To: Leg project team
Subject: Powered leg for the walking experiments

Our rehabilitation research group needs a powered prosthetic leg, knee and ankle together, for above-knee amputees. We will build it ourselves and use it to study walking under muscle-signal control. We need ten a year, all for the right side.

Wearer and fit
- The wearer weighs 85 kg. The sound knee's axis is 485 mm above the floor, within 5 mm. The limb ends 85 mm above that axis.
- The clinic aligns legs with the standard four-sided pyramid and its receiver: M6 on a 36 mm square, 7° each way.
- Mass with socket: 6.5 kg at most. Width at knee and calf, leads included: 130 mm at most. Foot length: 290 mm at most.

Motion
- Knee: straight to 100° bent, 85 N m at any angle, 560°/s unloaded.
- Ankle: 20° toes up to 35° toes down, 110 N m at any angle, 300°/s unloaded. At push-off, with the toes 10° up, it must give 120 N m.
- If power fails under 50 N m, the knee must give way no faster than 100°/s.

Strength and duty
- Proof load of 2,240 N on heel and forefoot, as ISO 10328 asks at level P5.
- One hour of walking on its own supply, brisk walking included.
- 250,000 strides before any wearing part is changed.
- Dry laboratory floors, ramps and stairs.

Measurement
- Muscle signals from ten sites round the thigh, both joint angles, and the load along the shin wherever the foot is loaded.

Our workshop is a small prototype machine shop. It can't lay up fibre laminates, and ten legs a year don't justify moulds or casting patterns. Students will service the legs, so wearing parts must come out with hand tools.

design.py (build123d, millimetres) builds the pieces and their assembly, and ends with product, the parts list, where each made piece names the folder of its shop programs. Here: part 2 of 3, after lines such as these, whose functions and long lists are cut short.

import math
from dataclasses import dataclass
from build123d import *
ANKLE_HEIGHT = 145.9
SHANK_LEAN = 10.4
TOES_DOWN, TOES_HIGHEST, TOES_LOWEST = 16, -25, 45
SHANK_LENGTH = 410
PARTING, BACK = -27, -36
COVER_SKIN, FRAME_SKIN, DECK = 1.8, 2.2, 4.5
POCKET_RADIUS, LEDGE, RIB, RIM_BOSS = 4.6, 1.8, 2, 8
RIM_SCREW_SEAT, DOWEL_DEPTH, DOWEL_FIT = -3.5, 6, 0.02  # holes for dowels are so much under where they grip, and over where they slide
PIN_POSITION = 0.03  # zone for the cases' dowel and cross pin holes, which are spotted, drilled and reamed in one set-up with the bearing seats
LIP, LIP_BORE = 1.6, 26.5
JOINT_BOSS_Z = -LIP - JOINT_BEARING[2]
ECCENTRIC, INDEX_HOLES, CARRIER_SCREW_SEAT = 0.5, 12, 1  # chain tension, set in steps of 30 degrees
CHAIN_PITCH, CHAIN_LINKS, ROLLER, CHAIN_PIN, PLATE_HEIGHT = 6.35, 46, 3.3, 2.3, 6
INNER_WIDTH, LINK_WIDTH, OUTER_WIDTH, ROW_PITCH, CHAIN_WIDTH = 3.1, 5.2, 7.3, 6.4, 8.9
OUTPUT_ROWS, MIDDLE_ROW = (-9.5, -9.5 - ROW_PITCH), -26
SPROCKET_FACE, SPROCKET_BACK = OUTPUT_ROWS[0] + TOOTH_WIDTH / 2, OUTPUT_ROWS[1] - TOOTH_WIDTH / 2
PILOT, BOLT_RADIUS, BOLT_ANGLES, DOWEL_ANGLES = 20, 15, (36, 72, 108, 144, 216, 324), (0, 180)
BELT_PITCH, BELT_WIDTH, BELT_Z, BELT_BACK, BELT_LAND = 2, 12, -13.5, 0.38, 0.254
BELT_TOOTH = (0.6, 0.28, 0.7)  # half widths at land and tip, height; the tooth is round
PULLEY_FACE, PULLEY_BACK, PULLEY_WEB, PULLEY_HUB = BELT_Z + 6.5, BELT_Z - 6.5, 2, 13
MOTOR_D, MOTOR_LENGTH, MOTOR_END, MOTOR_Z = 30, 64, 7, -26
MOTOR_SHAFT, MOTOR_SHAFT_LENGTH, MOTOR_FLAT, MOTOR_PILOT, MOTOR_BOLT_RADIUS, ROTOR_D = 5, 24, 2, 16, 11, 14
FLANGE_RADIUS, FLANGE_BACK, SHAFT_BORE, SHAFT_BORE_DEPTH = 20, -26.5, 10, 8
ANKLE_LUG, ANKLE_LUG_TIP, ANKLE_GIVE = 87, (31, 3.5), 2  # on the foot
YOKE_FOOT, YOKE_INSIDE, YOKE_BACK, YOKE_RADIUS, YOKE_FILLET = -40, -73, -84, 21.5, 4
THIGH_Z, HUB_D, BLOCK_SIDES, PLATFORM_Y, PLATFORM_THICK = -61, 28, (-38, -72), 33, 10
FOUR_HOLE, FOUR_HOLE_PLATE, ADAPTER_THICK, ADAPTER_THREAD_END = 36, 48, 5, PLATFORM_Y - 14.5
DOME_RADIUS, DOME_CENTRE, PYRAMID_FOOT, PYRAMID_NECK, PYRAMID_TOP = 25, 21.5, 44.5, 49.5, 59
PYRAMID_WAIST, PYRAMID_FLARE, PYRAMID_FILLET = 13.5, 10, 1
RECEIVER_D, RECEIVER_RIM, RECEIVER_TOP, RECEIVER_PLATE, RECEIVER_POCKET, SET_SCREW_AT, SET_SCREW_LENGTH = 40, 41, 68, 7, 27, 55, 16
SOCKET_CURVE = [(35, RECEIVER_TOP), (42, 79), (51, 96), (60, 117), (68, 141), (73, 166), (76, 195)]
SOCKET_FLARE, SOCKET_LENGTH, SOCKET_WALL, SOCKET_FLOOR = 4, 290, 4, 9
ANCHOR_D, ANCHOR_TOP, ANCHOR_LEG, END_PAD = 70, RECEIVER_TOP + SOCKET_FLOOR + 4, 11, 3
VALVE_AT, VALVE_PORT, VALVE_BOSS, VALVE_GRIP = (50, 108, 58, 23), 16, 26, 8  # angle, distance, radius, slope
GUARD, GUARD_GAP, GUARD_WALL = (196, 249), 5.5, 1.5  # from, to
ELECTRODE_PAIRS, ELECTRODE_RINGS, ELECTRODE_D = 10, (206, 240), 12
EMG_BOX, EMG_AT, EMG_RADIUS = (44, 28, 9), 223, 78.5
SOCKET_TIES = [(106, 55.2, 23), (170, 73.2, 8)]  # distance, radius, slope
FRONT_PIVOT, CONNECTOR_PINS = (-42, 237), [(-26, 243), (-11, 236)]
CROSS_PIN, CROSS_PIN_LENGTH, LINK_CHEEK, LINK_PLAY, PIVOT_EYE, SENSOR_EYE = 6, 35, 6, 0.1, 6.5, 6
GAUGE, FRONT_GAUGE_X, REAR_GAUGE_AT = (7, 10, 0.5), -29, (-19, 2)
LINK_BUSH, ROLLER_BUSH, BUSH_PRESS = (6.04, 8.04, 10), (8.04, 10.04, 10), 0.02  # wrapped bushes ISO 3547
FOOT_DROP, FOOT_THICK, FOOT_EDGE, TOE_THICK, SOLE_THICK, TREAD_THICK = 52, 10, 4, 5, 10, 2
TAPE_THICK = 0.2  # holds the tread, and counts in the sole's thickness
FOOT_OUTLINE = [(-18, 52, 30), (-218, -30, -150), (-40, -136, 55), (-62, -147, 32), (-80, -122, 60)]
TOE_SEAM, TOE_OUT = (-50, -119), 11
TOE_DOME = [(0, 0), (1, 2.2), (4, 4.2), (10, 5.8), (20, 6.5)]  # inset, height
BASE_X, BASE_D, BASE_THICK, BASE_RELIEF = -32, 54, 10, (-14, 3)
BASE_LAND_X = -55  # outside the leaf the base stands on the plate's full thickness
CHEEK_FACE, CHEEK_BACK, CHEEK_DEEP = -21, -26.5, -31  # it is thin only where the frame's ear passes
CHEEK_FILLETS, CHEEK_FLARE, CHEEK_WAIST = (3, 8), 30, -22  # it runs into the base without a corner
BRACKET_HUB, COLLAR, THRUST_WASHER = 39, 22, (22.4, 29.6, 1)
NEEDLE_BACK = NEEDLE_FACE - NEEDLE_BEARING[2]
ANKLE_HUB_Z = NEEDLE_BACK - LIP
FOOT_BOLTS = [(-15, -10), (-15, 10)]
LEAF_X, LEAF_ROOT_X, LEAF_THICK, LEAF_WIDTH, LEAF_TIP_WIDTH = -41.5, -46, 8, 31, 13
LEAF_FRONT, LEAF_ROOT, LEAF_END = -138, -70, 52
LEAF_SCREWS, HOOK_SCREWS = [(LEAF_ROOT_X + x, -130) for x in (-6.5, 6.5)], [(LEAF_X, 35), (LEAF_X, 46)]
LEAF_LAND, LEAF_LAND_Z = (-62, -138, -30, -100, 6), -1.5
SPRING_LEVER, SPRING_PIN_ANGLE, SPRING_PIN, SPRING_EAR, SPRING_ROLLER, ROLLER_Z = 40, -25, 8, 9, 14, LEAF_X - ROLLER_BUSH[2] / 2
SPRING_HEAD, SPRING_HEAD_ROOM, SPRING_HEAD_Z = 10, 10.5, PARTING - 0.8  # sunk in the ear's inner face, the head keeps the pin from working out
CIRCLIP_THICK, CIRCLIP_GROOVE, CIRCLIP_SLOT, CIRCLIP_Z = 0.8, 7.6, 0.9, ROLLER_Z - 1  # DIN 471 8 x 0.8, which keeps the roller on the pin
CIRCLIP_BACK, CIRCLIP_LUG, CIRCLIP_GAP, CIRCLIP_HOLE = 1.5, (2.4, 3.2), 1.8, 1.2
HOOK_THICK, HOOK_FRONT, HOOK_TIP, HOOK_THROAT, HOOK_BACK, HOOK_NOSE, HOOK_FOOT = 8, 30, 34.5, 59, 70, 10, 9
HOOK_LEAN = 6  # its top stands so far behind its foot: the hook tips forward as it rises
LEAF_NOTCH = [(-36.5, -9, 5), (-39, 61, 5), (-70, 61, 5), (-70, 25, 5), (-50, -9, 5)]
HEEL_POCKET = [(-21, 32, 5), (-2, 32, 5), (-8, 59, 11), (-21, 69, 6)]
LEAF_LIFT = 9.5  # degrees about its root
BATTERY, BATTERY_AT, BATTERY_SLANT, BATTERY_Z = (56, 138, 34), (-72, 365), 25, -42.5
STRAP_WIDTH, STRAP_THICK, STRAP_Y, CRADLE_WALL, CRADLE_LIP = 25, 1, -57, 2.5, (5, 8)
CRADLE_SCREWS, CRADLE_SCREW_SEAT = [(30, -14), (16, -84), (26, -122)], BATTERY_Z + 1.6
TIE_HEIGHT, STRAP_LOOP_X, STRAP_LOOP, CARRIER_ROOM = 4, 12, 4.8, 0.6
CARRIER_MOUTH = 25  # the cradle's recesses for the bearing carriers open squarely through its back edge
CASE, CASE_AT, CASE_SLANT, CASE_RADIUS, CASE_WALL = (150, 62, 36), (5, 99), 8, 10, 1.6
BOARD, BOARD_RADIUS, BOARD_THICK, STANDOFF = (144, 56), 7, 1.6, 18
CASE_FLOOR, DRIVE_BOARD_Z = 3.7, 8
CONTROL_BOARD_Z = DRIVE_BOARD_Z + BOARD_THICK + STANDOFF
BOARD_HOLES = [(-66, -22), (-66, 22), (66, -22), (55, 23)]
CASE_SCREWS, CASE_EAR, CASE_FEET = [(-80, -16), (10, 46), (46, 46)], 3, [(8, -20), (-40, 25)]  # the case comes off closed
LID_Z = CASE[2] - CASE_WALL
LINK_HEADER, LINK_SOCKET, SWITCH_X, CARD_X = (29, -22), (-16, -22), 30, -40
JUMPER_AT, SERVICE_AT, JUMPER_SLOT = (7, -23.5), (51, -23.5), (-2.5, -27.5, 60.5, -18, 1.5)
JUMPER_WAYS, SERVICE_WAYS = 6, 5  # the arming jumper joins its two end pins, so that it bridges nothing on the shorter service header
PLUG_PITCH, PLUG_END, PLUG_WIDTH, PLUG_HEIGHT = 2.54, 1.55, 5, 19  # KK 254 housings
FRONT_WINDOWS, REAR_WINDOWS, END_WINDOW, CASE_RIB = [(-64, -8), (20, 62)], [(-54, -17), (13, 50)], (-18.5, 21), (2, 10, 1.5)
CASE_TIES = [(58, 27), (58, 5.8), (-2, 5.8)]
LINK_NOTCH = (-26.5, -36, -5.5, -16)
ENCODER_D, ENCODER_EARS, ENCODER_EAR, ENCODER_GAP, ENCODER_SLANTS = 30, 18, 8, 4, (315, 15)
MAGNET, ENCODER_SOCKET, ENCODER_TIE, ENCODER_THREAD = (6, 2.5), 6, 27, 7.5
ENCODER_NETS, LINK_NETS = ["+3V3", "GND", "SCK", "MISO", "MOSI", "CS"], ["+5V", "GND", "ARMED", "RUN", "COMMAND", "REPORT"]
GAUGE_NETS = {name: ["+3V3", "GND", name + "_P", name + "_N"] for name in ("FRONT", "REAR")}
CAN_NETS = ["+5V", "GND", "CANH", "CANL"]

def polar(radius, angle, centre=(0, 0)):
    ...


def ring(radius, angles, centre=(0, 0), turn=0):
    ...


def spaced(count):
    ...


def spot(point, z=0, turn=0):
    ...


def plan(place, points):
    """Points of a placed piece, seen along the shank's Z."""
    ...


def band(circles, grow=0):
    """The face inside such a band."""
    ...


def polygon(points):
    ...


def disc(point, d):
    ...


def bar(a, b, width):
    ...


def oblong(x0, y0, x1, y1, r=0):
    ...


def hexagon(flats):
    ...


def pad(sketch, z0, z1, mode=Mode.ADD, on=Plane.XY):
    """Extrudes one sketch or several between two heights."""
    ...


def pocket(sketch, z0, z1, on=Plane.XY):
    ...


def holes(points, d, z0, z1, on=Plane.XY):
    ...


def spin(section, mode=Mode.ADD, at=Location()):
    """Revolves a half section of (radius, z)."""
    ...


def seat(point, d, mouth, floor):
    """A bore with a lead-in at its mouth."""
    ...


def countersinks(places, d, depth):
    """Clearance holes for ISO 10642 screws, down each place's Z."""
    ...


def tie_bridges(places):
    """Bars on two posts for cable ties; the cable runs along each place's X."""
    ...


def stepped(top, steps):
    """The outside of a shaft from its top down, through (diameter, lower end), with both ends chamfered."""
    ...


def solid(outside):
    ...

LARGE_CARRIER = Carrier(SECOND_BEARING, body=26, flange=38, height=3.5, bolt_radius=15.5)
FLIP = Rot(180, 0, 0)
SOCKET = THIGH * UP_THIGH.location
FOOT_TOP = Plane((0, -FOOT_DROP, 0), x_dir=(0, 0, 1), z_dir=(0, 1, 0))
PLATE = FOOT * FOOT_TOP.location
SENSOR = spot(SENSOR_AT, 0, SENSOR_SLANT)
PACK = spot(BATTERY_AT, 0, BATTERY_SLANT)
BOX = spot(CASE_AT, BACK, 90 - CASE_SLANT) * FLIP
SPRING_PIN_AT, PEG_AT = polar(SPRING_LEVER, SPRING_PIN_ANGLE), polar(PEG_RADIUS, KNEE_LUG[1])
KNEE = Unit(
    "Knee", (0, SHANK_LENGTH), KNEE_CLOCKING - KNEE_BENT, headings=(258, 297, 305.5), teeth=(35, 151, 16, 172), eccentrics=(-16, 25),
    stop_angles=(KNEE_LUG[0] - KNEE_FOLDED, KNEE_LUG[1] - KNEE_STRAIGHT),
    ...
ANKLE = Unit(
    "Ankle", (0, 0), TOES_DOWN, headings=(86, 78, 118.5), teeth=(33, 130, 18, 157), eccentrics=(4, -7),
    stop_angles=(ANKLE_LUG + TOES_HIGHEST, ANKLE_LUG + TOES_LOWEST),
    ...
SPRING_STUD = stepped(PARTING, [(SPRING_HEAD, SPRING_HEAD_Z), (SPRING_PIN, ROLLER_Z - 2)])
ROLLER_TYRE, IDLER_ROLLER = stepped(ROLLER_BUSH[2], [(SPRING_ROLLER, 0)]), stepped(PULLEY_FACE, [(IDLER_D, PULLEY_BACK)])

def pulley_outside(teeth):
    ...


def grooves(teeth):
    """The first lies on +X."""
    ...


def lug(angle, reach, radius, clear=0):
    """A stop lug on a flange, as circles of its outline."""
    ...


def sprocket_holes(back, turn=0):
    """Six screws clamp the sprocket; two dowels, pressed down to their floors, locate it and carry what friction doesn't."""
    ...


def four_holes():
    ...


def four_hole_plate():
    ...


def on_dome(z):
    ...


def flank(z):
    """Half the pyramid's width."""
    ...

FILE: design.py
def make_pyramid_adapter():
    top = PLATFORM_Y + ADAPTER_THICK
    with BuildSketch() as side:
        Polygon(*[(flank(z), z) for z in (PYRAMID_TOP + 1, PYRAMID_NECK, PYRAMID_FOOT)], (DOME_RADIUS, PYRAMID_FOOT), (DOME_RADIUS, PYRAMID_TOP + 1), align=None)
        fillet(side.vertices().group_by(Axis.Y)[0].sort_by(Axis.X)[0], PYRAMID_FILLET)
    with BuildPart() as part:
        with Locations((0, 0, DOME_CENTRE)):
            Sphere(DOME_RADIUS)
        pad(disc((0, 0), 2 * DOME_RADIUS), top, PYRAMID_FOOT, Mode.INTERSECT)
        pad(four_hole_plate(), PLATFORM_Y, top)
        pad(disc((0, 0), 2 * on_dome(PYRAMID_FOOT)[0]), PYRAMID_FOOT, PYRAMID_TOP)
        for angle in spaced(4):
            pocket(side.sketch, -DOME_RADIUS, DOME_RADIUS, Plane(Rot(0, 0, angle) * Plane.XZ.location))
        countersinks([spot(p, top) for p in four_holes()], 6, ADAPTER_THICK)
    return part.part


def socket_radius(z):
    return SOCKET_CURVE[-1][0] + (z - SOCKET_CURVE[-1][1]) * math.tan(math.radians(SOCKET_FLARE))


def on_socket(angle, z, radius):
    """A place on the socket with Z pointing out of its wall and X toward the knee."""
    return Rot(0, 0, angle) * Pos(radius, 0, z) * Rot(0, 90, 0)


ELECTRODES = [on_socket(a + 108, z, socket_radius(z) + 0.5) for a in spaced(ELECTRODE_PAIRS) for z in ELECTRODE_RINGS]
ELECTRODE_GRIP = SOCKET_WALL + 1.5
ELECTRODE = [(1.1, 3.4), (1.5, 3), (1.5, -ELECTRODE_GRIP), (6, -ELECTRODE_GRIP), (6, -ELECTRODE_GRIP - 0.6), (4.5, -ELECTRODE_GRIP - 1.7), (2, -ELECTRODE_GRIP - 2.5)]
EMG = on_socket(90, EMG_AT, EMG_RADIUS) * Rot(0, SOCKET_FLARE, 0)
SOCKET_BRIDGES = [on_socket(90, z, r) * Rot(0, slope, 0) for z, r, slope in SOCKET_TIES]
VALVE = on_socket(*VALVE_AT[:3]) * Rot(0, VALVE_AT[3], 0)


def guard_section(z, grow=0):
    """Round the electrodes' studs, and over the muscle signal module and its plugs."""
    r = socket_radius(z)
    return band([(0, 0, r + GUARD_GAP), (22, r + 4.5, 7), (-22, r + 4.5, 7)], grow).moved(Pos(0, 0, z))


def make_thigh_socket():
    floor = RECEIVER_TOP + SOCKET_FLOOR
    hollow = [(36, floor)] + [(r - SOCKET_WALL, z) for r, z in SOCKET_CURVE[2:]]
    with BuildPart() as part:
        for curve, wall, mode in ((SOCKET_CURVE, 0, Mode.ADD), (hollow, SOCKET_WALL, Mode.SUBTRACT)):
            with BuildSketch(Plane.XZ):
                with BuildLine():
                    Spline(*curve, tangents=[polar(1, 58), polar(1, 90 - SOCKET_FLARE)])
                    Polyline(curve[-1], (socket_radius(SOCKET_LENGTH) - wall, SOCKET_LENGTH), (0, SOCKET_LENGTH), (0, curve[0][1]), curve[0])
                make_face()
            revolve(axis=Axis.Z, mode=mode)
        holes([(-50, SOCKET_LENGTH + 260)], 590, -120, 120, Plane.YZ)  # the brim dips on the inner side
        for place in ELECTRODES:
            pad(disc((0, 0), ELECTRODE_D + 2), -ELECTRODE_GRIP, 0, on=Plane(place))
        with Locations(*ELECTRODES):
            Cylinder(1.7, 3 * ELECTRODE_GRIP, mode=Mode.SUBTRACT)
        pad(oblong(-EMG_BOX[0] / 2, -EMG_BOX[1] / 2, EMG_BOX[0] / 2, EMG_BOX[1] / 2, 4), -4, 0, on=Plane(EMG))
        tie_bridges(SOCKET_BRIDGES)
        pad(guard_section(GUARD[1], GUARD_WALL).moved(Pos(0, 0, -GUARD[1])) - disc((0, 0), 2 * socket_radius(GUARD[1]) - 2), GUARD[1], GUARD[1] + 2)
        pad(disc((0, 0), VALVE_BOSS), -VALVE_GRIP, 0, on=Plane(VALVE))
        holes([(0, 0)], VALVE_PORT, -VALVE_GRIP - 2, 0, Plane(VALVE))
        holes(four_holes(), ANCHOR_LEG + 0.4, RECEIVER_TOP, floor)
    return part.part


def make_anchor_plate():
    """Bonded into the socket's floor. Its legs stand on the receiver, so that the screws clamp metal on metal"""
    with BuildPart() as part:
        pad(disc((0, 0), ANCHOR_D), RECEIVER_TOP + SOCKET_FLOOR, ANCHOR_TOP)
        pad([disc(p, ANCHOR_LEG) for p in four_holes()], RECEIVER_TOP, ANCHOR_TOP)
        countersinks([spot(p, ANCHOR_TOP) for p in four_holes()], 6, ANCHOR_TOP - RECEIVER_TOP)
    return part.part


def make_end_pad():
    """Seals the anchor plate's screws"""
    with BuildPart() as part:
        pad(disc((0, 0), ANCHOR_D), ANCHOR_TOP, ANCHOR_TOP + END_PAD)
    return part.part


def make_wire_guard():
    """Slides up the socket to its ledge, over the electrodes' studs and leads"""
    low, high = GUARD
    with BuildPart() as part:
        loft([guard_section(z, GUARD_WALL) for z in (low, high)], ruled=True)
        loft([guard_section(z) for z in (low + GUARD_WALL, high)], ruled=True, mode=Mode.SUBTRACT)
        holes([(0, 0)], 2 * socket_radius(low + GUARD_WALL) + 0.4, low, low + GUARD_WALL)
        pocket(oblong(-9, 0, 9, EMG_RADIUS + EMG_BOX[2] + 5), low, low + 4)
    return part.part


def make_electrode():
    with BuildPart() as part:
        spin(solid(ELECTRODE))
    return part.part


# Foot
def cheek_outline():
    x = FLANGE_RADIUS + CHEEK_FLARE
    front, rear = [[(side * x, CHEEK_WAIST, -CHEEK_FLARE), (side * (x - 10), -FOOT_DROP - 2, 1)][::-side] for side in (-1, 1)]
    return band([*front, *rear, (0, 0, FLANGE_RADIUS), *lug(ANKLE_LUG, *ANKLE_LUG_TIP), (0, 0, FLANGE_RADIUS)])


def make_foot_bracket():
    top, (inner, outer) = BASE_THICK - FOOT_DROP, CHEEK_FILLETS
    x, y = polar(SPRING_LEVER, SPRING_PIN_ANGLE - TOES_LOWEST - ANKLE_GIVE)
    ear_room = band([(x, y, SPRING_EAR + 0.5), (x, -60, SPRING_EAR + 0.5), (45, -60, 1), (FLANGE_RADIUS + 2, 0, 1), (0, 0, -FLANGE_RADIUS)])
    with BuildPart() as hub:
        pad(disc((0, 0), BRACKET_HUB + 4 * inner), CHEEK_BACK, CHEEK_FACE)
        pad(disc((0, 0), BRACKET_HUB), CHEEK_FACE, SPROCKET_BACK)
        fillet(hub.edges().filter_by(GeomType.CIRCLE).group_by(Axis.Z)[1].sort_by(SortBy.RADIUS)[0], inner)
        pad(cheek_outline(), CHEEK_BACK, 0, Mode.INTERSECT)
    with BuildPart() as part:
        pad(cheek_outline(), BASE_X - BASE_D, 0)
        pad(disc((BASE_X, 0), BASE_D), 0, 2 * FOOT_DROP, Mode.INTERSECT, FOOT_TOP)
        pocket([oblong(top, CHEEK_FACE, 50, 10, inner), oblong(top, -90, 50, CHEEK_DEEP, outer)], -BASE_D, BASE_D, Plane.YZ)
        add(hub.part)
        pocket(ear_room, BASE_X - BASE_D, CHEEK_BACK)
        pocket(oblong(BASE_LAND_X, BASE_RELIEF[0], CHEEK_DEEP, 40, 5.5), 0, BASE_RELIEF[1], FOOT_TOP)  # room for the leaf
        seat((0, 0), PILOT, CHEEK_DEEP, SPROCKET_BACK)
        sprocket_holes(CHEEK_DEEP)
        holes(FOOT_BOLTS, 8, 0, BASE_THICK + inner, FOOT_TOP)
    return part.part


def make_thrust_washer():
    with BuildPart() as part:
        pad(disc((0, 0), THRUST_WASHER[1]), 0, THRUST_WASHER[2])
        holes([(0, 0)], THRUST_WASHER[0], 0, THRUST_WASHER[2])
    return part.part


def toe_half():
    return polygon(plan(spot(TOE_SEAM, 0, -TOE_OUT), [(-60, 0), (-60, -90), (60, -90), (60, 0)]))


def leaf_outline(grow=0):
    x = LEAF_WIDTH / 2 - 4
    side = [(x, LEAF_FRONT + 4, 4), (x, LEAF_ROOT, 4)]
    tip = (LEAF_X - LEAF_ROOT_X, LEAF_END - LEAF_TIP_WIDTH / 2, LEAF_TIP_WIDTH / 2)
    return band([(LEAF_ROOT_X + a, b, r) for a, b, r in [*side, tip, *[(-a, b, r) for a, b, r in side[::-1]]]], grow)


def make_foot_plate():
    ramp = Plane((0, LEAF_ROOT, -FOOT_THICK), x_dir=(1, 0, 0), z_dir=(0, *polar(1, 90 + LEAF_LIFT)))
    with BuildPart() as relief:  # room for the leaf to rise
        pad(leaf_outline(1), -FOOT_THICK, 0)
        split(bisect_by=ramp, keep=Keep.BOTTOM)
    with BuildPart() as part:
        pad(band(FOOT_OUTLINE), -FOOT_THICK, 0)
        fillet(part.edges().group_by(Axis.Z)[-1], FOOT_EDGE)
        pocket(toe_half(), TOE_THICK - FOOT_THICK, 0)
        pad(oblong(*LEAF_LAND), -FOOT_THICK, LEAF_LAND_Z)
        add(relief.part, mode=Mode.SUBTRACT)
        pocket(band(LEAF_NOTCH), -FOOT_THICK, 0)
        pocket(band(HEEL_POCKET), -FOOT_THICK, -4)
        countersinks([spot(p, -FOOT_THICK) * FLIP for p in FOOT_BOLTS], 8, FOOT_THICK)
        holes(LEAF_SCREWS, 5, -FOOT_THICK, 0)
    return part.part


def make_toe_cap():
    with BuildPart() as part:
        loft([band(FOOT_OUTLINE, -inset).moved(Pos(0, 0, z + TOE_THICK - FOOT_THICK)) for inset, z in TOE_DOME])
        pad(toe_half().moved(Pos(0, -0.3)), -FOOT_THICK, FOOT_THICK, Mode.INTERSECT)
        pocket(Face(oblong(*LEAF_LAND).outer_wire().offset_2d(0.8)), -FOOT_THICK, LEAF_LAND_Z + 0.2)
    return part.part


def tread_outline():
    return band(FOOT_OUTLINE) - bar(*FOOT_BOLTS, 19)  # the foot bolts come out through the sole


def sole_outline():
    return tread_outline() - leaf_outline(1)


def make_tread():
    """Runs on under the leaf, which lies 4 above the ground."""
    with BuildPart() as part:
        pad(tread_outline(), -FOOT_THICK - SOLE_THICK - TREAD_THICK, -FOOT_THICK - SOLE_THICK)
    return part.part


def make_sole():
    with BuildPart() as part:
        pad(sole_outline(), TAPE_THICK - FOOT_THICK - SOLE_THICK, -FOOT_THICK)
    return part.part


def make_leaf_spring():
    under = -FOOT_THICK - LEAF_THICK
    with BuildPart() as part:
        pad(leaf_outline(), under, -FOOT_THICK)
        countersinks([spot(p, under) * FLIP for p in LEAF_SCREWS], 5, LEAF_THICK)
        countersinks([spot(p, under) * FLIP for p in HOOK_SCREWS], 4, LEAF_THICK)
    return part.part


def make_spring_hook():
    """In the foot's coordinates: the frame's roller lifts its nose."""
    foot, nose = -FOOT_DROP - FOOT_THICK, SPRING_PIN_AT[1] + SPRING_ROLLER / 2
    with BuildPart() as part:
        pad(band([(HOOK_FRONT + 1, foot + 1, 1), (HOOK_BACK - HOOK_LEAN - 9, foot + 9, 9), (HOOK_BACK - 12, nose + HOOK_NOSE - 12, 12), (HOOK_TIP + 2, nose + 2, 2),
                  (HOOK_THROAT - 6, nose - 6, -6), (HOOK_THROAT - HOOK_LEAN - 6, foot + HOOK_FOOT + 6, -6), (HOOK_FRONT + 6, foot + HOOK_FOOT - 6, 6)]),
            LEAF_X - HOOK_THICK / 2, LEAF_X + HOOK_THICK / 2)
        holes(HOOK_SCREWS, 4, -FOOT_THICK, HOOK_FOOT + 1 - FOOT_THICK, FOOT_TOP)
    return part.part


def make_spring_pin():
    with BuildPart() as part:
        spin(solid(SPRING_STUD))
        pocket(disc((0, 0), SPRING_HEAD) - disc((0, 0), CIRCLIP_GROOVE), CIRCLIP_Z, CIRCLIP_Z + CIRCLIP_SLOT)
    return part.part


def make_spring_roller():
    with BuildPart() as part:
        spin(solid(ROLLER_TYRE))
        seat((0, 0), ROLLER_BUSH[1] - BUSH_PRESS, ROLLER_BUSH[2], 0)
    return part.part


# Battery and electronics
CASE_BRIDGES = [Pos(x, CASE[1] / 2 - 0.4, z) * Rot(-90, 0, 0) for x, z in CASE_TIES]


def make_battery_cradle():
    depth, length, width = BATTERY
    t, (lip, reach) = CRADLE_WALL, CRADLE_LIP
    with BuildPart() as part:
        pad(oblong(0, -length - t - 1, depth + t, t, 5), BATTERY_Z, BACK)
        pad(oblong(depth - 22, -length - t - 1, depth + t, -8, 5), BATTERY_Z - width, BATTERY_Z)
        pad(oblong(0, -10, 22, t, 5), BATTERY_Z - 4, BATTERY_Z)
        pad([oblong(-t, -lip, lip, t, 2), oblong(-t, -length - t - 1, depth - 10, lip - length, 2)], BATTERY_Z - reach, BACK)  # lips keep the pack in while the strap is open
        pocket(oblong(-0.4, -length - 1.2, depth + 0.1, 0.3), BATTERY_Z - width, BATTERY_Z)
        pocket(oblong(-1, STRAP_Y - STRAP_WIDTH / 2 - 0.5, depth + 5, STRAP_Y + STRAP_WIDTH / 2 + 0.5), BATTERY_Z, BATTERY_Z + STRAP_THICK + 0.5)
        for kind, at, _ in KNEE.carriers:
            (x, y), floor = plan(PACK.inverse(), [at])[0], BACK - kind.height - CARRIER_ROOM
            holes([(x, y)], kind.flange + 1.5, floor, BACK)
            pocket(oblong(x, y - CARRIER_MOUTH / 2, depth + 2 * t, y + CARRIER_MOUTH / 2), floor, BACK)
        countersinks([spot(p, CRADLE_SCREW_SEAT) * FLIP for p in CRADLE_SCREWS], 3, 5)
        holes(CRADLE_SCREWS, 6.72, BATTERY_Z, CRADLE_SCREW_SEAT)
    return part.part


def case_outline(inset=0):
    x, y = CASE[0] / 2 - inset, CASE[1] / 2 - inset
    return oblong(-x, -y, x, y, CASE_RADIUS - inset)


def make_board_case():
    floor = CASE_FLOOR + CASE_WALL
    ears = [bar((x, y), (max(x, 5 - CASE[0] / 2), min(y, CASE[1] / 2)), 14) for x, y in CASE_SCREWS]
    with BuildPart() as part:
        pad(case_outline(), CASE_FLOOR, LID_Z)
        pocket(case_outline(CASE_WALL), floor, LID_Z)
        pad(ears, 0, CASE_EAR)
        pad([ear & case_outline() for ear in ears] + [disc(p, 9) for p in CASE_FEET], 0, CASE_FLOOR)
        holes(CASE_SCREWS, 3.4, 0, CASE_EAR)
        holes(plan(BOX.inverse(), [ANKLE.second]), LARGE_CARRIER.flange, 0, LARGE_CARRIER.height + CARRIER_ROOM)
        pad([disc(p, 8) for p in BOARD_HOLES], 0.5, DRIVE_BOARD_Z)
        holes(BOARD_HOLES, 4, 0, DRIVE_BOARD_Z)
        for x0, x1 in FRONT_WINDOWS:
            pocket(oblong(x0, 9, x1, 27, 3), 25, 35, Plane.XZ)
        for x0, x1 in REAR_WINDOWS:
            pocket(oblong(x0, DRIVE_BOARD_Z - 0.5, x1, LID_Z + 3, 2), -35, -25, Plane.XZ)
        for x, sill in ((70, DRIVE_BOARD_Z - 0.5), (-80, CONTROL_BOARD_Z)):
            pocket(oblong(END_WINDOW[0], sill, END_WINDOW[1], LID_Z + 3, 2), x, x + 10, Plane.YZ)
        pad(oblong(CASE_RIB[0], -CASE[1] / 2 - CASE_RIB[2], CASE_RIB[1], 1 - CASE[1] / 2, 1), CASE_FLOOR, LID_Z)
        tie_bridges(CASE_BRIDGES)
    return part.part


def make_case_lid():
    with BuildPart() as part:
        pad(case_outline(), LID_Z, CASE[2])
        chamfer(part.edges().group_by(Axis.Z)[-1], 0.6)
        pad([disc(p, 6.5) for p in BOARD_HOLES], CONTROL_BOARD_Z + BOARD_THICK, LID_Z)
        holes(BOARD_HOLES, 3.4, CONTROL_BOARD_Z, CASE[2])
        pocket([oblong(*LINK_NOTCH, 2), oblong(*JUMPER_SLOT), oblong(SWITCH_X - 9, 20, SWITCH_X + 9, 36, 3)], LID_Z, CASE[2])
    return part.part


def board_outline():
    return oblong(-BOARD[0] / 2, -BOARD[1] / 2, BOARD[0] / 2, BOARD[1] / 2, BOARD_RADIUS)


def make_drive_board():
    with BuildPart() as part:
        pad(board_outline(), 0, BOARD_THICK)
        holes(BOARD_HOLES, 3.2, 0, BOARD_THICK)
    return part.part


def control_outline():
    return board_outline() - oblong(*LINK_NOTCH, 2)


def make_control_board():
    with BuildPart() as part:
        pad(control_outline(), 0, BOARD_THICK)
        holes(BOARD_HOLES, 3.2, 0, BOARD_THICK)
    return part.part


def encoder_outline():
    return band([(ENCODER_EARS, 0, ENCODER_EAR / 2), (0, 0, ENCODER_D / 2), (-ENCODER_EARS, 0, ENCODER_EAR / 2), (0, 0, ENCODER_D / 2)])


def make_encoder_mount():
    with BuildPart() as part:
        pad(encoder_outline(), 0, ENCODER_GAP)
        pad([oblong(-2.5, 0, 2.5, ENCODER_TIE + 3), oblong(-4, ENCODER_TIE + 2, 4, ENCODER_TIE + 4)], 2, ENCODER_GAP)  # takes a cable tie
        holes([(0, 0)], ENCODER_D - 4, 0, ENCODER_GAP)
        holes(ring(ENCODER_EARS, (0, 180)), 2.9, 0, ENCODER_GAP)
    return part.part


def make_encoder_board():
    with BuildPart() as part:
        pad(encoder_outline(), 0, BOARD_THICK)
        holes(ring(ENCODER_EARS, (0, 180)), 2.7, 0, BOARD_THICK)
    return part.part


# Bought parts
def chain(stage, rows):
    ends = [(-CHAIN_PITCH / 2, 0), (CHAIN_PITCH / 2, 0)]
    with BuildPart() as inner:
        for z in rows:
            pad([disc(p, ROLLER) for p in ends], z - INNER_WIDTH / 2, z + INNER_WIDTH / 2)
            for side in (-0.5, 0.5):
                pad(bar(*ends, PLATE_HEIGHT), z + side * INNER_WIDTH, z + side * LINK_WIDTH)
        holes(ends, CHAIN_PIN, BACK, 0)
    with BuildPart() as outer:
        pad([disc(p, CHAIN_PIN) for p in ends], rows[-1] - CHAIN_WIDTH / 2, rows[0] + CHAIN_WIDTH / 2)
        for z in rows:
            for side in (-0.5, 0.5):
                pad(bar(*ends, PLATE_HEIGHT), z + side * (LINK_WIDTH + 0.1), z + side * OUTER_WIDTH)
    pins = [Vector(stage.point(s)) for s in range(stage.count + 1)]
    places = [spot(tuple((a + b) / 2), 0, math.degrees(math.atan2(b.Y - a.Y, b.X - a.X))) for a, b in zip(pins, pins[1:])]
    return Part(Compound([link.moved(place) for k, place in enumerate(places) for link in (inner, outer)[k % 2].solids()]).wrapped)


def make_knee_output_chain():
    return chain(KNEE.output, OUTPUT_ROWS)


def make_ankle_output_chain():
    return chain(ANKLE.output, OUTPUT_ROWS)


def make_knee_middle_chain():
    return chain(KNEE.middle, [MIDDLE_ROW])


def make_ankle_middle_chain():
    return chain(ANKLE.middle, [MIDDLE_ROW])


def belt(stage):
    land, tip, depth = BELT_TOOTH
    tooth = [(-land, 0), (-tip, depth), (tip, depth), (land, 0)]
    teeth = [stage.point(k + along / BELT_PITCH, -BELT_LAND - down) for k in range(stage.count) for along, down in tooth]
    with BuildPart() as part:
        pad(Face(band(stage.circles(), BELT_BACK).outer_wire(), [Wire.make_polygon(teeth)]), BELT_Z - BELT_WIDTH / 2, BELT_Z + BELT_WIDTH / 2)
    return part.part


def make_knee_belt():
    return belt(KNEE.belt)


def make_ankle_belt():
    return belt(ANKLE.belt)


def flatted(play=0):
    return disc((0, 0), MOTOR_SHAFT + play) - oblong(MOTOR_FLAT + play / 2, -5, 5, 5)


def motor_pinion(teeth):
    flange = pulley_outside(teeth) + 2.6
    with BuildPart() as part:
        spin(solid(stepped(PULLEY_FACE + 1, [(flange, PULLEY_FACE), (pulley_outside(teeth), PULLEY_BACK), (flange, PULLEY_BACK - 1)])))
        pocket(grooves(teeth), PULLEY_BACK, PULLEY_FACE)
        pocket(flatted(0.04), MOTOR_Z, 0)
    return part.part


def make_knee_pinion():
    return motor_pinion(KNEE.belt.pinion)


def make_ankle_pinion():
    return motor_pinion(ANKLE.belt.pinion)


def make_motor():
    with BuildPart() as part:
        spin(solid(stepped(MOTOR_Z + 1.5, [(MOTOR_PILOT, MOTOR_Z), (MOTOR_D, MOTOR_Z - MOTOR_LENGTH + MOTOR_END)])))
        holes([(0, 0)], MOTOR_SHAFT + 0.06, MOTOR_Z - MOTOR_LENGTH, 0)
        holes([(0, 0)], ROTOR_D + 1, MOTOR_Z - MOTOR_LENGTH, MOTOR_Z - 7)
        holes(ring(MOTOR_BOLT_RADIUS, spaced(6)), 3, MOTOR_Z - 6, MOTOR_Z)
    return part.part


def make_motor_end():
    with BuildPart() as part:
        pad(disc((0, 0), MOTOR_D), MOTOR_Z - MOTOR_LENGTH, MOTOR_Z - MOTOR_LENGTH + MOTOR_END)
        fillet(part.edges().group_by(Axis.Z)[0], 1.5)
    return part.part


def make_rotor():
    with BuildPart() as part:
        pad(disc((0, 0), MOTOR_SHAFT), MOTOR_Z - MOTOR_LENGTH + MOTOR_END + 0.1, PULLEY_BACK - 1)
        pad(disc((0, 0), ROTOR_D), MOTOR_Z - MOTOR_LENGTH + MOTOR_END + 2, MOTOR_Z - 7.1)
        pad(flatted(), PULLEY_BACK - 1, MOTOR_Z + MOTOR_SHAFT_LENGTH)
    return part.part


def sleeve(bore, outside, width):
    with BuildPart() as part:
        pad(disc((0, 0), outside), 0, width)
        holes([(0, 0)], bore, 0, width)
    return part.part


def make_inner_ring(bearing):
    return sleeve(bearing[0], bearing[3], bearing[2])


def make_outer_ring(bearing):
    return sleeve(bearing[3] + 0.6, bearing[1], bearing[2])


def make_dowel(d, length):
    with BuildPart() as part:
        spin(solid(stepped(length, [(d, 0)])))
    return part.part


def make_suction_valve():
    """Lets air out as the limb goes in; its button lets air back in to take the leg off"""
    with BuildPart() as part:
        spin(solid(stepped(8, [(8, 5), (VALVE_BOSS - 2, 0), (VALVE_PORT - 0.06, -VALVE_GRIP)])))
        holes([(0, 0)], 6, -VALVE_GRIP, 3.5)
        holes([(0, 2.5)], 1.5, -VALVE_BOSS, VALVE_BOSS, Plane.XZ)
    return part.part


def make_screw(name):
    standard, size = name.split(" M")
    d, length = map(float, size.split("x"))
    key = {2.5: 1.5, 3: 2, 4: 2.5, 5: 3, 6: 4, 8: 5}[d]
    if standard == "ISO4762":
        key, head = {3: 2.5, 4: 3}[d], [(0.7 * d + 0.4, d), (0.75 * d + 0.5, 0.9 * d), (0.75 * d + 0.5, 0), (d / 2, 0)]
    elif standard == "ISO7380":
        head = [(0.45 * d, 0.55 * d), (0.75 * d, 0.37 * d), (0.95 * d, 0.09 * d), (0.95 * d, 0), (d / 2, 0)]
    elif standard == "ISO10642":
        head = [(1.12 * d, 0), (d / 2, -0.62 * d)]
    else:
        key, head = d / 2, [(d / 2, 0)]
    with BuildPart() as part:
        spin(solid([*head, (d / 2, 0.1 * d - length), (0.4 * d, -length)]))
        pocket(hexagon(key), head[0][1] - 0.4 * d, head[0][1])
    return part.part


def make_nut():
    with BuildPart() as part:
        pad(hexagon(5.5), 0, 2.4)
        holes([(0, 0)], 3, 0, 2.4)
    return part.part


def make_insert():
    return sleeve(3, 4, -4)


def make_standoff():
    with BuildPart() as part:
        pad(hexagon(5.5), 0, STANDOFF)
        pad(disc((0, 0), 3), -6, 0)
        holes([(0, 0)], 3, STANDOFF - 10, STANDOFF)
    return part.part

def make_roller_circlip():
    inner, (wide, high) = CIRCLIP_GROOVE / 2, CIRCLIP_LUG
    lugs = [side * (CIRCLIP_GAP + wide) / 2 for side in (-1, 1)]
    with BuildPart() as part:
        pad(disc((0, 0.2 * CIRCLIP_BACK), CIRCLIP_GROOVE + 1.6 * CIRCLIP_BACK), 0, CIRCLIP_THICK)  # it thins toward its lugs
        pad([oblong(x - wide / 2, -inner - high, x + wide / 2, -0.6 * inner) for x in lugs], 0, CIRCLIP_THICK)
        pad(disc((0, 0), 2 * (inner + high)), 0, CIRCLIP_THICK, Mode.INTERSECT)
        pocket(oblong(-CIRCLIP_GAP / 2, -inner - high, CIRCLIP_GAP / 2, 0), 0, CIRCLIP_THICK)
        holes([(0, 0)], CIRCLIP_GROOVE, 0, CIRCLIP_THICK)
        holes([(x, -inner - high / 2) for x in lugs], CIRCLIP_HOLE, 0, CIRCLIP_THICK)
    return part.part


def make_magnet():
    with BuildPart() as part:
        pad(disc((0, 0), MAGNET[0]), 0, MAGNET[1])
    return part.part


SET_SCREWS = [on_socket(a, SET_SCREW_AT, flank(SET_SCREW_AT)) * Rot(0, PYRAMID_FLARE, 0) * Pos(0, 0, SET_SCREW_LENGTH) for a in spaced(4)]


def make_socket_receiver():
    with BuildPart() as part:
        spin(solid([(RECEIVER_D / 2, RECEIVER_TOP), (RECEIVER_D / 2, RECEIVER_RIM + 2), (RECEIVER_D / 2 - 2, RECEIVER_RIM)]))
        pad(four_hole_plate(), RECEIVER_TOP - RECEIVER_PLATE, RECEIVER_TOP)
        with Locations((0, 0, DOME_CENTRE)):
            Sphere(DOME_RADIUS, mode=Mode.SUBTRACT)
        pocket(oblong(-RECEIVER_POCKET / 2, -RECEIVER_POCKET / 2, RECEIVER_POCKET / 2, RECEIVER_POCKET / 2, 5), PLATFORM_Y, RECEIVER_TOP)
        holes(four_holes(), 6, PYRAMID_TOP, RECEIVER_TOP)
        for place in SET_SCREWS:
            holes([(0, 0)], 8, -SET_SCREW_LENGTH, 0, Plane(place))
    return part.part


def make_battery():
    depth, length, width = BATTERY
    with BuildPart() as part:
        pad(oblong(0, -length, depth, 0), BATTERY_Z - width, BATTERY_Z)
        fillet(part.edges(), 2.5)
    return part.part


def make_battery_strap():
    x, z, t = BATTERY[0] + CRADLE_WALL, BATTERY_Z - BATTERY[2], STRAP_THICK
    edges, r = (-STRAP_Y - STRAP_WIDTH / 2, STRAP_WIDTH / 2 - STRAP_Y), STRAP_LOOP / 2
    with BuildPart() as part:
        pad([oblong(-t, z - t, x + t, BATTERY_Z + t, 1.5), bar((STRAP_LOOP_X, z), (STRAP_LOOP_X, z - r), 2 * (r + t))], *edges, on=Plane.XZ)
        pocket([oblong(0, z, x, BATTERY_Z), bar((STRAP_LOOP_X, z), (STRAP_LOOP_X, z - r), 2 * r)], *edges, Plane.XZ)
    return part.part


def make_tread_tape():
    with BuildPart() as part:
        pad(sole_outline(), -FOOT_THICK - SOLE_THICK, TAPE_THICK - FOOT_THICK - SOLE_THICK)
    return part.part


def make_strain_gauge():
    with BuildPart() as part:
        pad(oblong(-GAUGE[0] / 2, -GAUGE[1] / 2, GAUGE[0] / 2, GAUGE[1] / 2), 0, GAUGE[2])
    return part.part


def plug_pins(ways):
    return [PLUG_PITCH * (k - (ways - 1) / 2) for k in range(ways)]


def header_plug(ways):
    x, y = plug_pins(ways)[-1] + PLUG_END, PLUG_WIDTH / 2
    with BuildPart() as part:
        pad(oblong(-x, -y, x, y), 0, PLUG_HEIGHT)
        pad(oblong(1.5 - x, 0, x - 1.5, y + 1), 0, 11)
        pocket([oblong(pin - 0.85, -1.4, pin + 0.85, 1.4) for pin in plug_pins(ways)], PLUG_HEIGHT - 3, PLUG_HEIGHT)
    return part.part


def make_jumper_plug():
    return header_plug(JUMPER_WAYS)


def make_service_plug():
    return header_plug(SERVICE_WAYS)


def make_muscle_signal_module():
    with BuildPart() as part:
        pad(oblong(-EMG_BOX[0] / 2, -EMG_BOX[1] / 2, EMG_BOX[0] / 2, EMG_BOX[1] / 2, 4), 0, EMG_BOX[2])
        fillet(part.edges().group_by(Axis.Z)[-1], 1.5)
    return part.part


# Places in the product
UNITS = (KNEE, ANKLE)
LEG = Plane((0, 0, ANKLE_HEIGHT), x_dir=(0, *polar(1, SHANK_LEAN)), z_dir=(1, 0, 0)).location
FACES = (Location(), Pos(0, 0, BACK) * FLIP)
LARGE_CARRIERS, SMALL_CARRIERS = [[LEG * spot(u.carriers[k][1], 0, u.carriers[k][2]) * face for u in UNITS for face in FACES] for k in (0, 1)]
IN_CARRIER = Pos(ECCENTRIC, 0, -DECK)
JOINT_BEARINGS = [LEG * spot(KNEE.joint, JOINT_BOSS_Z), LEG * spot(KNEE.joint, BACK + LIP), LEG * spot(ANKLE.joint, JOINT_BOSS_Z)]
IN_YOKE, IN_ANKLE_HUB = LEG * spot(KNEE.joint, YOKE_BACK + LIP), LEG * spot(ANKLE.joint, NEEDLE_BACK)
GAUGES = [LEG * Plane((FRONT_GAUGE_X, FRONT_PIVOT[1] - PIVOT_EYE, (PARTING - LINK_CHEEK) / 2), x_dir=(0, 0, -1), z_dir=(0, -1, 0)).location,
          LEG * SENSOR * spot(REAR_GAUGE_AT, BACK + 1) * FLIP]
CUPS = [LEG * spot(u.motor, 0, u.cup_turn) for u in UNITS]
MOTOR_ENDS = [LEG * spot(u.motor, 0, heading) for u, heading in zip(UNITS, (280, 235))]
OUTPUTS = [LEG * spot(u.joint, 0, u.turn) for u in UNITS]
SECONDS, FIRSTS, ROTORS = [[LEG * spot(s.pinion_at, 0, s.pinion_turn) for s in stages] for stages in zip(*[(u.output, u.middle, u.belt) for u in UNITS])]
ENCODERS = [LEG * spot(u.joint, z, slant) * FLIP for u, z, slant in zip(UNITS, (YOKE_BACK, ANKLE_HUB_Z), ENCODER_SLANTS)]
MAGNETS = [place * Pos(0, 0, -LIP) for place in ENCODERS]

# Headed screws are of class 12.9; all that go into metal take medium threadlocker
SCREWS = {"Cover screw": "ISO4762 M3x30", "Hub screw": "ISO4026 M6x12", "Carrier screw": "ISO7380 M2.5x5", "Cup screw": "ISO7380 M2.5x8",
          "Motor screw": "ISO7380 M3x8", "Bridge screw": "ISO7380 M3x30", "Sprocket screw": "ISO7380 M4x10", "Cap screw": "ISO10642 M4x12",
          "Yoke screw": "ISO4762 M4x50", "Adapter screw": "ISO10642 M6x14", "Alignment screw": "ISO4026 M8x16", "Socket screw": "ISO10642 M6x20",
          "Foot bolt": "ISO10642 M8x20", "Leaf screw": "ISO10642 M5x16", "Hook screw": "ISO10642 M4x14", "Cradle screw": "ISO10642 M3x10",
          "Case screw": "ISO7380 M3x8", "Lid screw": "ISO7380 M3x16", "Encoder screw": "ISO7380 M2.5x12"}


def at(place, *point):
    return [round(v, 3) for v in (place * Pos(*point)).position]


def way(place, *direction):
    return [round(v, 5) for v in ((place * Pos(*direction)).position - place.position).normalized()]


def copies(name, count, group=0):
    """The names of the group's copies of a piece, count to a group."""
    return [f"{name}-{group * count + k + 1}" for k in range(count)]


def put(names, direction=None, travel=60):
    return {"put": names if isinstance(names, list) else [names], **({"from": direction, "travel": travel} if direction else {})}


def rings(name, number):
    return [f"{name} bearing outer-{number}", f"{name} bearing inner-{number}"]


def thread(d, pitch, start, end, male=False):
    return {"male": male, "d": d, "pitch": pitch, "from": list(start), "to": list(end)}


COVER_SIDE, FRAME_SIDE = [1, 0, 0], [-1, 0, 0]
JOINT_RINGS = [(rings("Joint", 1), rings("Joint", 2)), (rings("Joint", 3), rings("Needle", 1))]


def drive_bodies(k, unit):
    name, n = unit.name.lower(), k + 1
    return {f"{name} second": [f"Second shaft-{n}", f"Middle sprocket-{n}", *copies("Second bearing inner", 2, k)],
            f"{name} first": [f"First shaft-{n}", f"{unit.name} pulley-1", *copies("First bearing inner", 2, k)],
            f"{name} rotor": [f"{unit.name} rotor-1", f"{unit.name} pinion-1", f"Pinion bearing inner-{n}"]}


def drive_joints(unit):
    return [{"name": f"{unit.name.lower()} {shaft}", "type": "hinge", "on": "shank", "moves": f"{unit.name.lower()} {shaft}", "at": at(LEG, *point, z), "axis": [1, 0, 0]}
            for shaft, point, z in (("second", unit.second, BACK / 2), ("first", unit.first, BACK / 2), ("rotor", unit.motor, MOTOR_Z))]


def drive_couples(k, unit):
    joint, name, n = unit.name.lower(), unit.name, k + 1
    return [{"follows": f"{joint} second", "drive": joint, "between": [f"Second shaft-{n}", f"{name} sprocket-1"], "belt": f"{name} output chain-1",
             "ratio": unit.output.ratio},
            {"follows": f"{joint} first", "drive": f"{joint} second", "between": [f"First shaft-{n}", f"Middle sprocket-{n}"], "belt": f"{name} middle chain-1",
             "ratio": unit.middle.ratio},
            {"follows": f"{joint} rotor", "drive": f"{joint} first", "between": [f"{name} pinion-1", f"{name} pulley-1"], "belt": f"{name} belt-1", "ratio": unit.belt.ratio}]


def drive_joins(k, unit):
    name, n = unit.name, k + 1
    pressed = [(f"Motor cap-{n}", f"{name} cover-1")]
    pressed += [(pin, f"{name} frame-1") for pin in copies("Case dowel", 2, k)]
    pressed += [(bearing, f"Idler roller-{n}") for bearing in copies("Idler bearing", 2, k)]
    pressed += [(pin, ("Knee shaft-1", "Foot bracket-1")[k]) for pin in copies("Sprocket dowel", 2, k)]
    pressed += [(inner, f"{name} shaft-1") for _, inner in JOINT_RINGS[k]]
    for shaft in ("Second", "First"):
        pressed += [(inner, f"{shaft} shaft-{n}") for inner in copies(f"{shaft} bearing inner", 2, k)]
    glued = [(f"{name} pinion-1", f"{name} rotor-1"), (f"Pinion bearing outer-{n}", f"Pinion bridge-{n}"), (f"Idler pin-{n}", f"Motor cup-{n}"),
             (f"Magnet holder-{n}", f"{name} shaft-1"), (f"Magnet-{n}", f"Magnet holder-{n}")]
    return [[*pair, "press"] for pair in pressed] + [[*pair, "glue"] for pair in glued]


def case_tolerances(unit):
    """The pin holes of cover and frame. Datums: the parting face and the two dowel holes."""
    def half(dowel_z, pin_z):
        dowels, pins = [[*p, dowel_z] for p in unit.dowels], [at(spot(p, pin_z)) for p in unit.cross_pins]
        return {"general": "ISO 2768-mK", "datums": [at(spot(unit.screws[0], PARTING), RIM_BOSS / 2 - 1, 0, 0), *dowels],
                "features": [{"at": point, "position": PIN_POSITION} for point in dowels + pins]}

    above, below = PARTING + DOWEL_DEPTH / 2, PARTING - DOWEL_DEPTH / 2
    return {f"{unit.name} cover": half(above, -LINK_CHEEK / 2), f"{unit.name} frame": half(below, below)}


def carrier_steps(number, side):
    return [put(names, side, 90) for kind, size in enumerate(("Large", "Small")) for names in (f"{size} carrier-{number}", copies("Carrier screw", 2, 4 * kind + number - 1))]


def shaft_steps(bearing, n, steps):
    """A shaft is built aside, takes its two bearings, and drops into the frame."""
    group = f"{bearing.lower()} shaft {n}"
    upper, lower = JOINT_RINGS[n - 1] if bearing == "Joint" else (rings(bearing, 2 * n - 1), rings(bearing, 2 * n))
    return [{"group": group, "steps": [*steps, put(lower, FRAME_SIDE, 70), put(upper, COVER_SIDE)]}, put("@" + group, COVER_SIDE, 110)]


def looped(name):
    return {"put": [name], "in_place": "wound"}  # a belt is looped on, and a chain is laid round and closed with its connecting link


def gear_steps(k, unit, pins, output):
    """The frame lies on its back and takes the three stages."""
    name, n = unit.name, k + 1
    motor = [put(f"Motor cup-{n}"), put([f"{name} motor-1", f"{name} motor end-1", f"{name} rotor-1"], FRAME_SIDE),
             put(copies("Motor screw", 2, k), COVER_SIDE), put(f"{name} pinion-1", COVER_SIDE), put(f"Idler pin-{n}", COVER_SIDE)]
    output = output + [put(names, COVER_SIDE) for names in (copies("Sprocket dowel", 2, k), f"{name} sprocket-1", copies("Sprocket screw", 6, k))]
    idler = [put(f"Idler roller-{n}"), *[put(bearing, side) for bearing, side in zip(copies("Idler bearing", 2, k), (FRAME_SIDE, COVER_SIDE))]]
    return [put(f"{name} frame-1"), *[put(names, COVER_SIDE) for names in (copies("Case dowel", 2, k) + pins, copies("Stop pad", 2, k))],
            *carrier_steps(2 * n, FRAME_SIDE),
            {"group": f"motor {n}", "steps": motor}, put(f"@motor {n}", COVER_SIDE, 100), put(copies("Cup screw", 4, k), FRAME_SIDE, 80),
            put(f"Idler post-{n}", COVER_SIDE), {"group": f"idler {n}", "steps": idler}, put(f"@idler {n}", COVER_SIDE),
            *shaft_steps("Second", n, [put(f"Second shaft-{n}"), put(f"Middle sprocket-{n}", FRAME_SIDE)]),
            *shaft_steps("First", n, [put(f"First shaft-{n}"), put(f"{name} pulley-1", COVER_SIDE)]), looped(f"{name} middle chain-1"), looped(f"{name} belt-1"),
            {"group": f"bridge {n}", "steps": [put(f"Pinion bridge-{n}"), put(rings("Pinion", n), FRAME_SIDE)]},
            put(f"@bridge {n}", COVER_SIDE), put(copies("Bridge screw", 2, k), COVER_SIDE),
            *shaft_steps("Joint", n, output), looped(f"{name} output chain-1")]


def closing_steps(k, unit):
    n = k + 1
    return [{"group": f"cover {n}", "steps": [put(f"{unit.name} cover-1"), put(f"Motor cap-{n}", COVER_SIDE)]},
            put(f"@cover {n}", COVER_SIDE), put(copies("Cover screw", 5, k), COVER_SIDE), *carrier_steps(2 * k + 1, COVER_SIDE),
            put(f"{unit.name} cap-1", COVER_SIDE), put(f"Cap screw-{n}", COVER_SIDE),
            *[put(names, FRAME_SIDE, 80) for names in (f"Magnet holder-{n}", f"Magnet-{n}", f"Encoder mount-{n}", f"Encoder board-{n}", copies("Encoder screw", 2, k))]]


def order():
    up, below = way(LEG * SOCKET, 0, 0, 1), way(LEG * PLATE, 0, 0, -1)
    ankle = [*gear_steps(1, ANKLE, ["Stop pin-2", "Stop pin-3", "Spring pin-1"],
                         [put("Foot bracket-1"), put("Ankle shaft-1", FRAME_SIDE), put("Thrust washer-1", FRAME_SIDE)]),
             {"group": "roller", "steps": [put("Spring roller-1"), put("Roller bush-1", COVER_SIDE)]}, put("@roller", FRAME_SIDE, 80), put("Roller circlip-1", FRAME_SIDE),
             *closing_steps(1, ANKLE)]
    down = way(LEG, 0, -1, 0)
    bushes = [put(f"Link bush-{k + 1}", (FRAME_SIDE, COVER_SIDE)[k % 2]) for k in range(6)]
    foot = [put("Foot plate-1"), put("Toe cap-1", [-v for v in below]), put("Leaf spring-1", below), put(copies("Leaf screw", 2), below),
            put("Spring hook-1", [-v for v in below]), put(copies("Hook screw", 2), below), put("Sole-1", below), put("Tread tape-1", below), put("Tread-1", below)]
    socket = [put("Thigh socket-1"), put("Anchor plate-1", up, 260), put("Socket receiver-1", [-v for v in up]), put(copies("Socket screw", 4), up, 260),
              put("End pad-1", up, 260), put("Suction valve-1", way(LEG * SOCKET * VALVE, 0, 0, 1)), put("Muscle signal module-1", way(LEG * SOCKET * EMG, 0, 0, 1))]
    for k, place in enumerate(ELECTRODES):
        inward = way(LEG * SOCKET * place, 0, 0, -1)
        socket += [{"put": [f"Electrode-{k + 1}"], "path": [[20 * v for v in inward], [130 * v for v in up]]}, put(f"Electrode nut-{k + 1}", [-v for v in inward])]
    socket.append(put("Wire guard-1", [-v for v in up], 230))
    return [*gear_steps(0, KNEE, ["Yoke pin-1", "Stop pin-1"], [put("Knee shaft-1"), put("Stop peg-1", COVER_SIDE)]),
            put("Knee block-1", FRAME_SIDE), put(copies("Hub screw", 2), up),
            {"group": "yoke", "steps": [put("Knee yoke-1"), put(rings("Yoke", 1), COVER_SIDE)]}, put("@yoke", FRAME_SIDE), put(copies("Yoke screw", 2), FRAME_SIDE, 80),
            *closing_steps(0, KNEE), put("Pyramid adapter-1", up, 90), put(copies("Adapter screw", 4), up, 90),
            {"group": "connector", "steps": [put("Connector-1"), *bushes[:2], put("Strain gauge-1", down)]},
            put("@connector", down, 90), put(copies("Cross pin", 2), FRAME_SIDE, 100),
            {"group": "load sensor", "steps": [put("Load sensor-1"), *bushes[2:], put("Strain gauge-2", FRAME_SIDE)]},
            put("@load sensor", down), put("Cross pin-3", FRAME_SIDE, 100),
            {"group": "ankle unit", "steps": ankle}, put("@ankle unit", down, 110), put(["Cross pin-4", "Cross pin-5"], FRAME_SIDE, 100),
            {"group": "foot", "steps": foot}, put("@foot", FRAME_SIDE, 130), put(copies("Foot bolt", 2), below),
            {"group": "case", "steps": [put("Board case-1"), put(copies("Insert", 4), FRAME_SIDE)]},
            *[put(names, FRAME_SIDE, 80) for names in ("@case", copies("Case screw", 3), "Drive board-1", copies("Standoff", 4), "Control board-1",
                                                      ["Jumper plug-1", "Service plug-1"], "Case lid-1", copies("Lid screw", 4))],
            {"put": ["Battery cradle-1"], "path": [[-6, 0, 0], [110 * v for v in way(LEG * PACK, -1, 0, 0)]]}, put(copies("Cradle screw", 3), FRAME_SIDE),
            {"put": ["Battery-1"], "path": [[-CRADLE_LIP[1] - 0.5, 0, 0], [110 * v for v in way(LEG * PACK, -1, 0, 0)]]},
            {"group": "socket", "steps": socket}, put("@socket", up, 100),
            *[put(f"Alignment screw-{k + 1}", way(LEG * SOCKET * place, 0, 0, 1), 12.5) for k, place in enumerate(SET_SCREWS)],
            {"put": ["Battery strap-1"], "in_place": "threaded"}]


# Rails: battery 22.2 V, 30 A fuse, to both bridges and a 150 W brake chopper; behind a 1 A fuse, converters on the drive board give 12 V 0.1 A (gate drivers)
#   and 5 V 0.4 A (Hall sensors, control board, muscle signal module); each board makes its own 3.3 V. The stop switch shuts both converters down.
# There are no brakes: without 12 V, three transistors short the knee's windings, so that it yields at about 80 degrees a second under 50 N m.
# Knee motor, Hall sensors and thermistor: drive board J2, J3. The ankle's: J4, J5. Phases carry 11 A in walking, and up to 44 A for a push.
# Control board: link J1, service J2, knee encoder J3, ankle encoder J4, both load gauges J5, muscle signal module J6, arming jumper J8.
CASE_PLACE, PACK_PLACE, SOCKET_PLACE = LEG * BOX, LEG * PACK, LEG * SOCKET
FINE, CAN_CABLE, MOTOR_LEADS = "AWG28 black PTFE", 2.8, 6


def by_case(*points):
    return [at(CASE_PLACE, *p) for p in points]


def on_board(name, number):
    return {"board": name, "ref": f"J{number}"}


def tied(copy, bridge, d):
    return {"tie": copy, "at": at(bridge, 0, 0, TIE_HEIGHT + d / 2), "along": way(bridge, 1, 0, 0)}


def straight_through(nets, first, second, size=FINE, amps=0.02):
    return [[net, f"{first}.{k + 1}", f"{second}.{k + 1}", size, amps] for k, net in enumerate(nets)]


def motor_harness(k, holds, runs):
    name = UNITS[k].name
    outlet = MOTOR_ENDS[k] * Pos(MOTOR_D / 2, 0, MOTOR_Z - MOTOR_LENGTH + MOTOR_END / 2)
    phases = [f"{name.upper()}_{phase}" for phase in ("U_OUT", "V", "W_OUT")]
    halls = ["+5V", "GND"] + [f"{name.upper()}_HALL{n}" for n in (1, 2, 3)] + [f"{name.upper()}_HEAT"]
    pins = [at(outlet, 0, 3 * (n - 1), 1) for n in range(3)] + [at(outlet, 0, n - 2.5, -1.6) for n in range(6)]
    return {"name": f"{name} motor leads", "after": "Standoff-4",
            "ends": {"motor": {"on": f"{name} motor end-1", "by": "lead", "at": at(outlet), "out": way(outlet, 1, 0, 1), "pins": {str(n + 1): p for n, p in enumerate(pins)}},
                     "phases": on_board("Drive board-1", 2 + 2 * k), "halls": on_board("Drive board-1", 3 + 2 * k)},
            "holds": {hold: tied("Board case-1", CASE_PLACE * CASE_BRIDGES[n], MOTOR_LEADS) for hold, n in holds.items()}, "runs": runs,
            "wires": straight_through(phases, "motor", "phases", "AWG16 black silicone", 11)
            + [[net, f"motor.{n + 4}", f"halls.{n + 1}", FINE, 0.02] for n, net in enumerate(halls)]}


def knee_harness():
    """The muscle signal lead crosses the knee on its axis, and runs down the battery with the encoder's wires."""
    module, outside = SOCKET_PLACE * EMG, BATTERY_Z - BATTERY[2]
    return {"name": "Knee signals", "after": "Alignment screw-4",
            "ends": {"module": {"on": "Muscle signal module-1", "by": "JST GH 5", "at": at(module, EMG_BOX[0] / 2, 0, 4), "out": way(module, 1, 0, 0), "row": way(module, 0, 1, 0)},
                     "encoder": on_board("Encoder board-1", 1), "angle": on_board("Control board-1", 3), "can": on_board("Control board-1", 6)},
            "holds": {"lower": tied("Thigh socket-1", SOCKET_PLACE * SOCKET_BRIDGES[0], CAN_CABLE), "upper": tied("Thigh socket-1", SOCKET_PLACE * SOCKET_BRIDGES[1], CAN_CABLE),
                      "yoke": {"tie": "Encoder mount-1", "at": at(ENCODERS[0], 0, ENCODER_TIE, ENCODER_GAP + STRAP_LOOP / 2), "along": way(ENCODERS[0], 0, 1, 0)},
                      "strap": {"by": "Battery strap-1", "at": at(PACK_PLACE, STRAP_LOOP_X, STRAP_Y, outside - STRAP_LOOP / 2), "along": way(PACK_PLACE, 0, -1, 0)},
                      "fork": {"at": at(CASE_PLACE, 105, -12, 30), "along": way(CASE_PLACE, -1, 0.15, 0.1)}},
            "runs": [["module", 28, "upper", 68, "lower", 142, at(LEG, 20, SHANK_LENGTH + 6, -106), "yoke"], ["encoder", 15, "yoke"],
                     {"via": ["yoke", 88, at(PACK_PLACE, 26, -16, outside - 6), "strap",
                              134, at(PACK_PLACE, 2, -110, outside - 5), at(PACK_PLACE, -2, -142, outside + 6), "fork"], "cover": "braid"},
                     ["fork", 42, "angle"], ["fork", 30.5, "can"]],
            "wires": straight_through(ENCODER_NETS[:5] + ["CS>KNEE_CS"], "encoder", "angle"),
            "cables": [{"kind": "4x0.08 screened twisted-pair robot cable", "d": CAN_CABLE, "from": "module", "to": "can",
                        "cores": [[net, str(n + 1), str(n + 1), colour, 0.1] for n, (net, colour) in enumerate(zip(CAN_NETS, ("red", "black", "white", "blue")))]}]}


def electrode_harness(name, side):
    """Five pairs round one half of the socket"""
    module, pitch = SOCKET_PLACE * EMG, 360 / ELECTRODE_PAIRS

    def trunk(pairs):
        return SOCKET_PLACE * on_socket(90 + side * pitch * pairs, EMG_AT, socket_radius(EMG_AT) + 1.5)

    ends = {"module": {"on": "Muscle signal module-1", "by": "JST GH 10", "at": at(module, 0, side * EMG_BOX[1] / 2, 4), "out": way(module, 0, side, 0), "row": way(module, 1, 0, 0)}}
    holds = {f"tape{n}": {"by": "tape", "on": "Thigh socket-1", "at": at(trunk(n)), "along": way(trunk(n), 0, side, 0)} for n in range(1, 5)}
    stations, wires = ["module", *holds], []
    runs = [{"via": [start, 53 if n else 36, at(trunk(n + 0.65), 0, 0, 0.5), end], "cover": "twisted"} for n, (start, end) in enumerate(zip(stations, holds))]
    for n, station in enumerate(stations):
        for row in (0, 1):
            number = 2 * (n if side > 0 else ELECTRODE_PAIRS - 1 - n) + row
            stud, end = SOCKET_PLACE * ELECTRODES[number], f"electrode{number + 1}"
            ends[end] = {"on": f"Electrode-{number + 1}", "by": "ring M3", "at": at(stud), "out": way(stud, 2 * row - 1, 0.5 * side * (n == 0), 0), "row": way(stud, 0, 0, 1)}
            runs.append([station, 30 if n else 20, end])
            wires.append([end.upper(), f"module.{n + 1 if row else 10 - n}", end + ".1", FINE, 0.001])
    return {"name": name, "after": f"Electrode nut-{len(ELECTRODES)}", "ends": ends, "holds": holds, "runs": runs, "wires": wires}


def gauge_harness():
    front, rear = [place * Pos(3, 0, GAUGE[2]) for place in GAUGES]
    ends = {name: {"on": f"Strain gauge-{k + 1}", "by": "lead", "at": at(tab), "out": way(tab, 1, -0.3 * k, 0.1), "row": way(tab, 0, -1, 0), "pitch": 1.2}
            for k, (name, tab) in enumerate((("front", front), ("rear", rear)))}
    return {"name": "Load gauges", "after": "Control board-1", "ends": {**ends, "amplifier": on_board("Control board-1", 5)},
            "holds": {"dab": {"by": "glue", "on": "Load sensor-1", "at": at(rear, 14, -5, 0.6), "along": way(rear, 1, 0, 0)},
                      "fork": {"at": at(CASE_PLACE, 92, 2, 29), "along": way(CASE_PLACE, -1, 0, 0)}},
            "runs": [["rear", 16, "dab", 58, at(rear, 22, -5, 9), *by_case((102, 17, 21)), "fork"],
                     {"via": ["front", 103, at(front, 20, 0.5, -1), at(LEG, -8, 222, -48), at(LEG, 14, 210, -60), "fork"], "cover": "braid"},
                     ["fork", 20, "amplifier"]],
            "wires": [[net, f"{name.lower()}.{n + 1}", f"amplifier.{4 * k + n + 1}", FINE, 0.02]
                      for k, (name, nets) in enumerate(GAUGE_NETS.items()) for n, net in enumerate(nets)]}
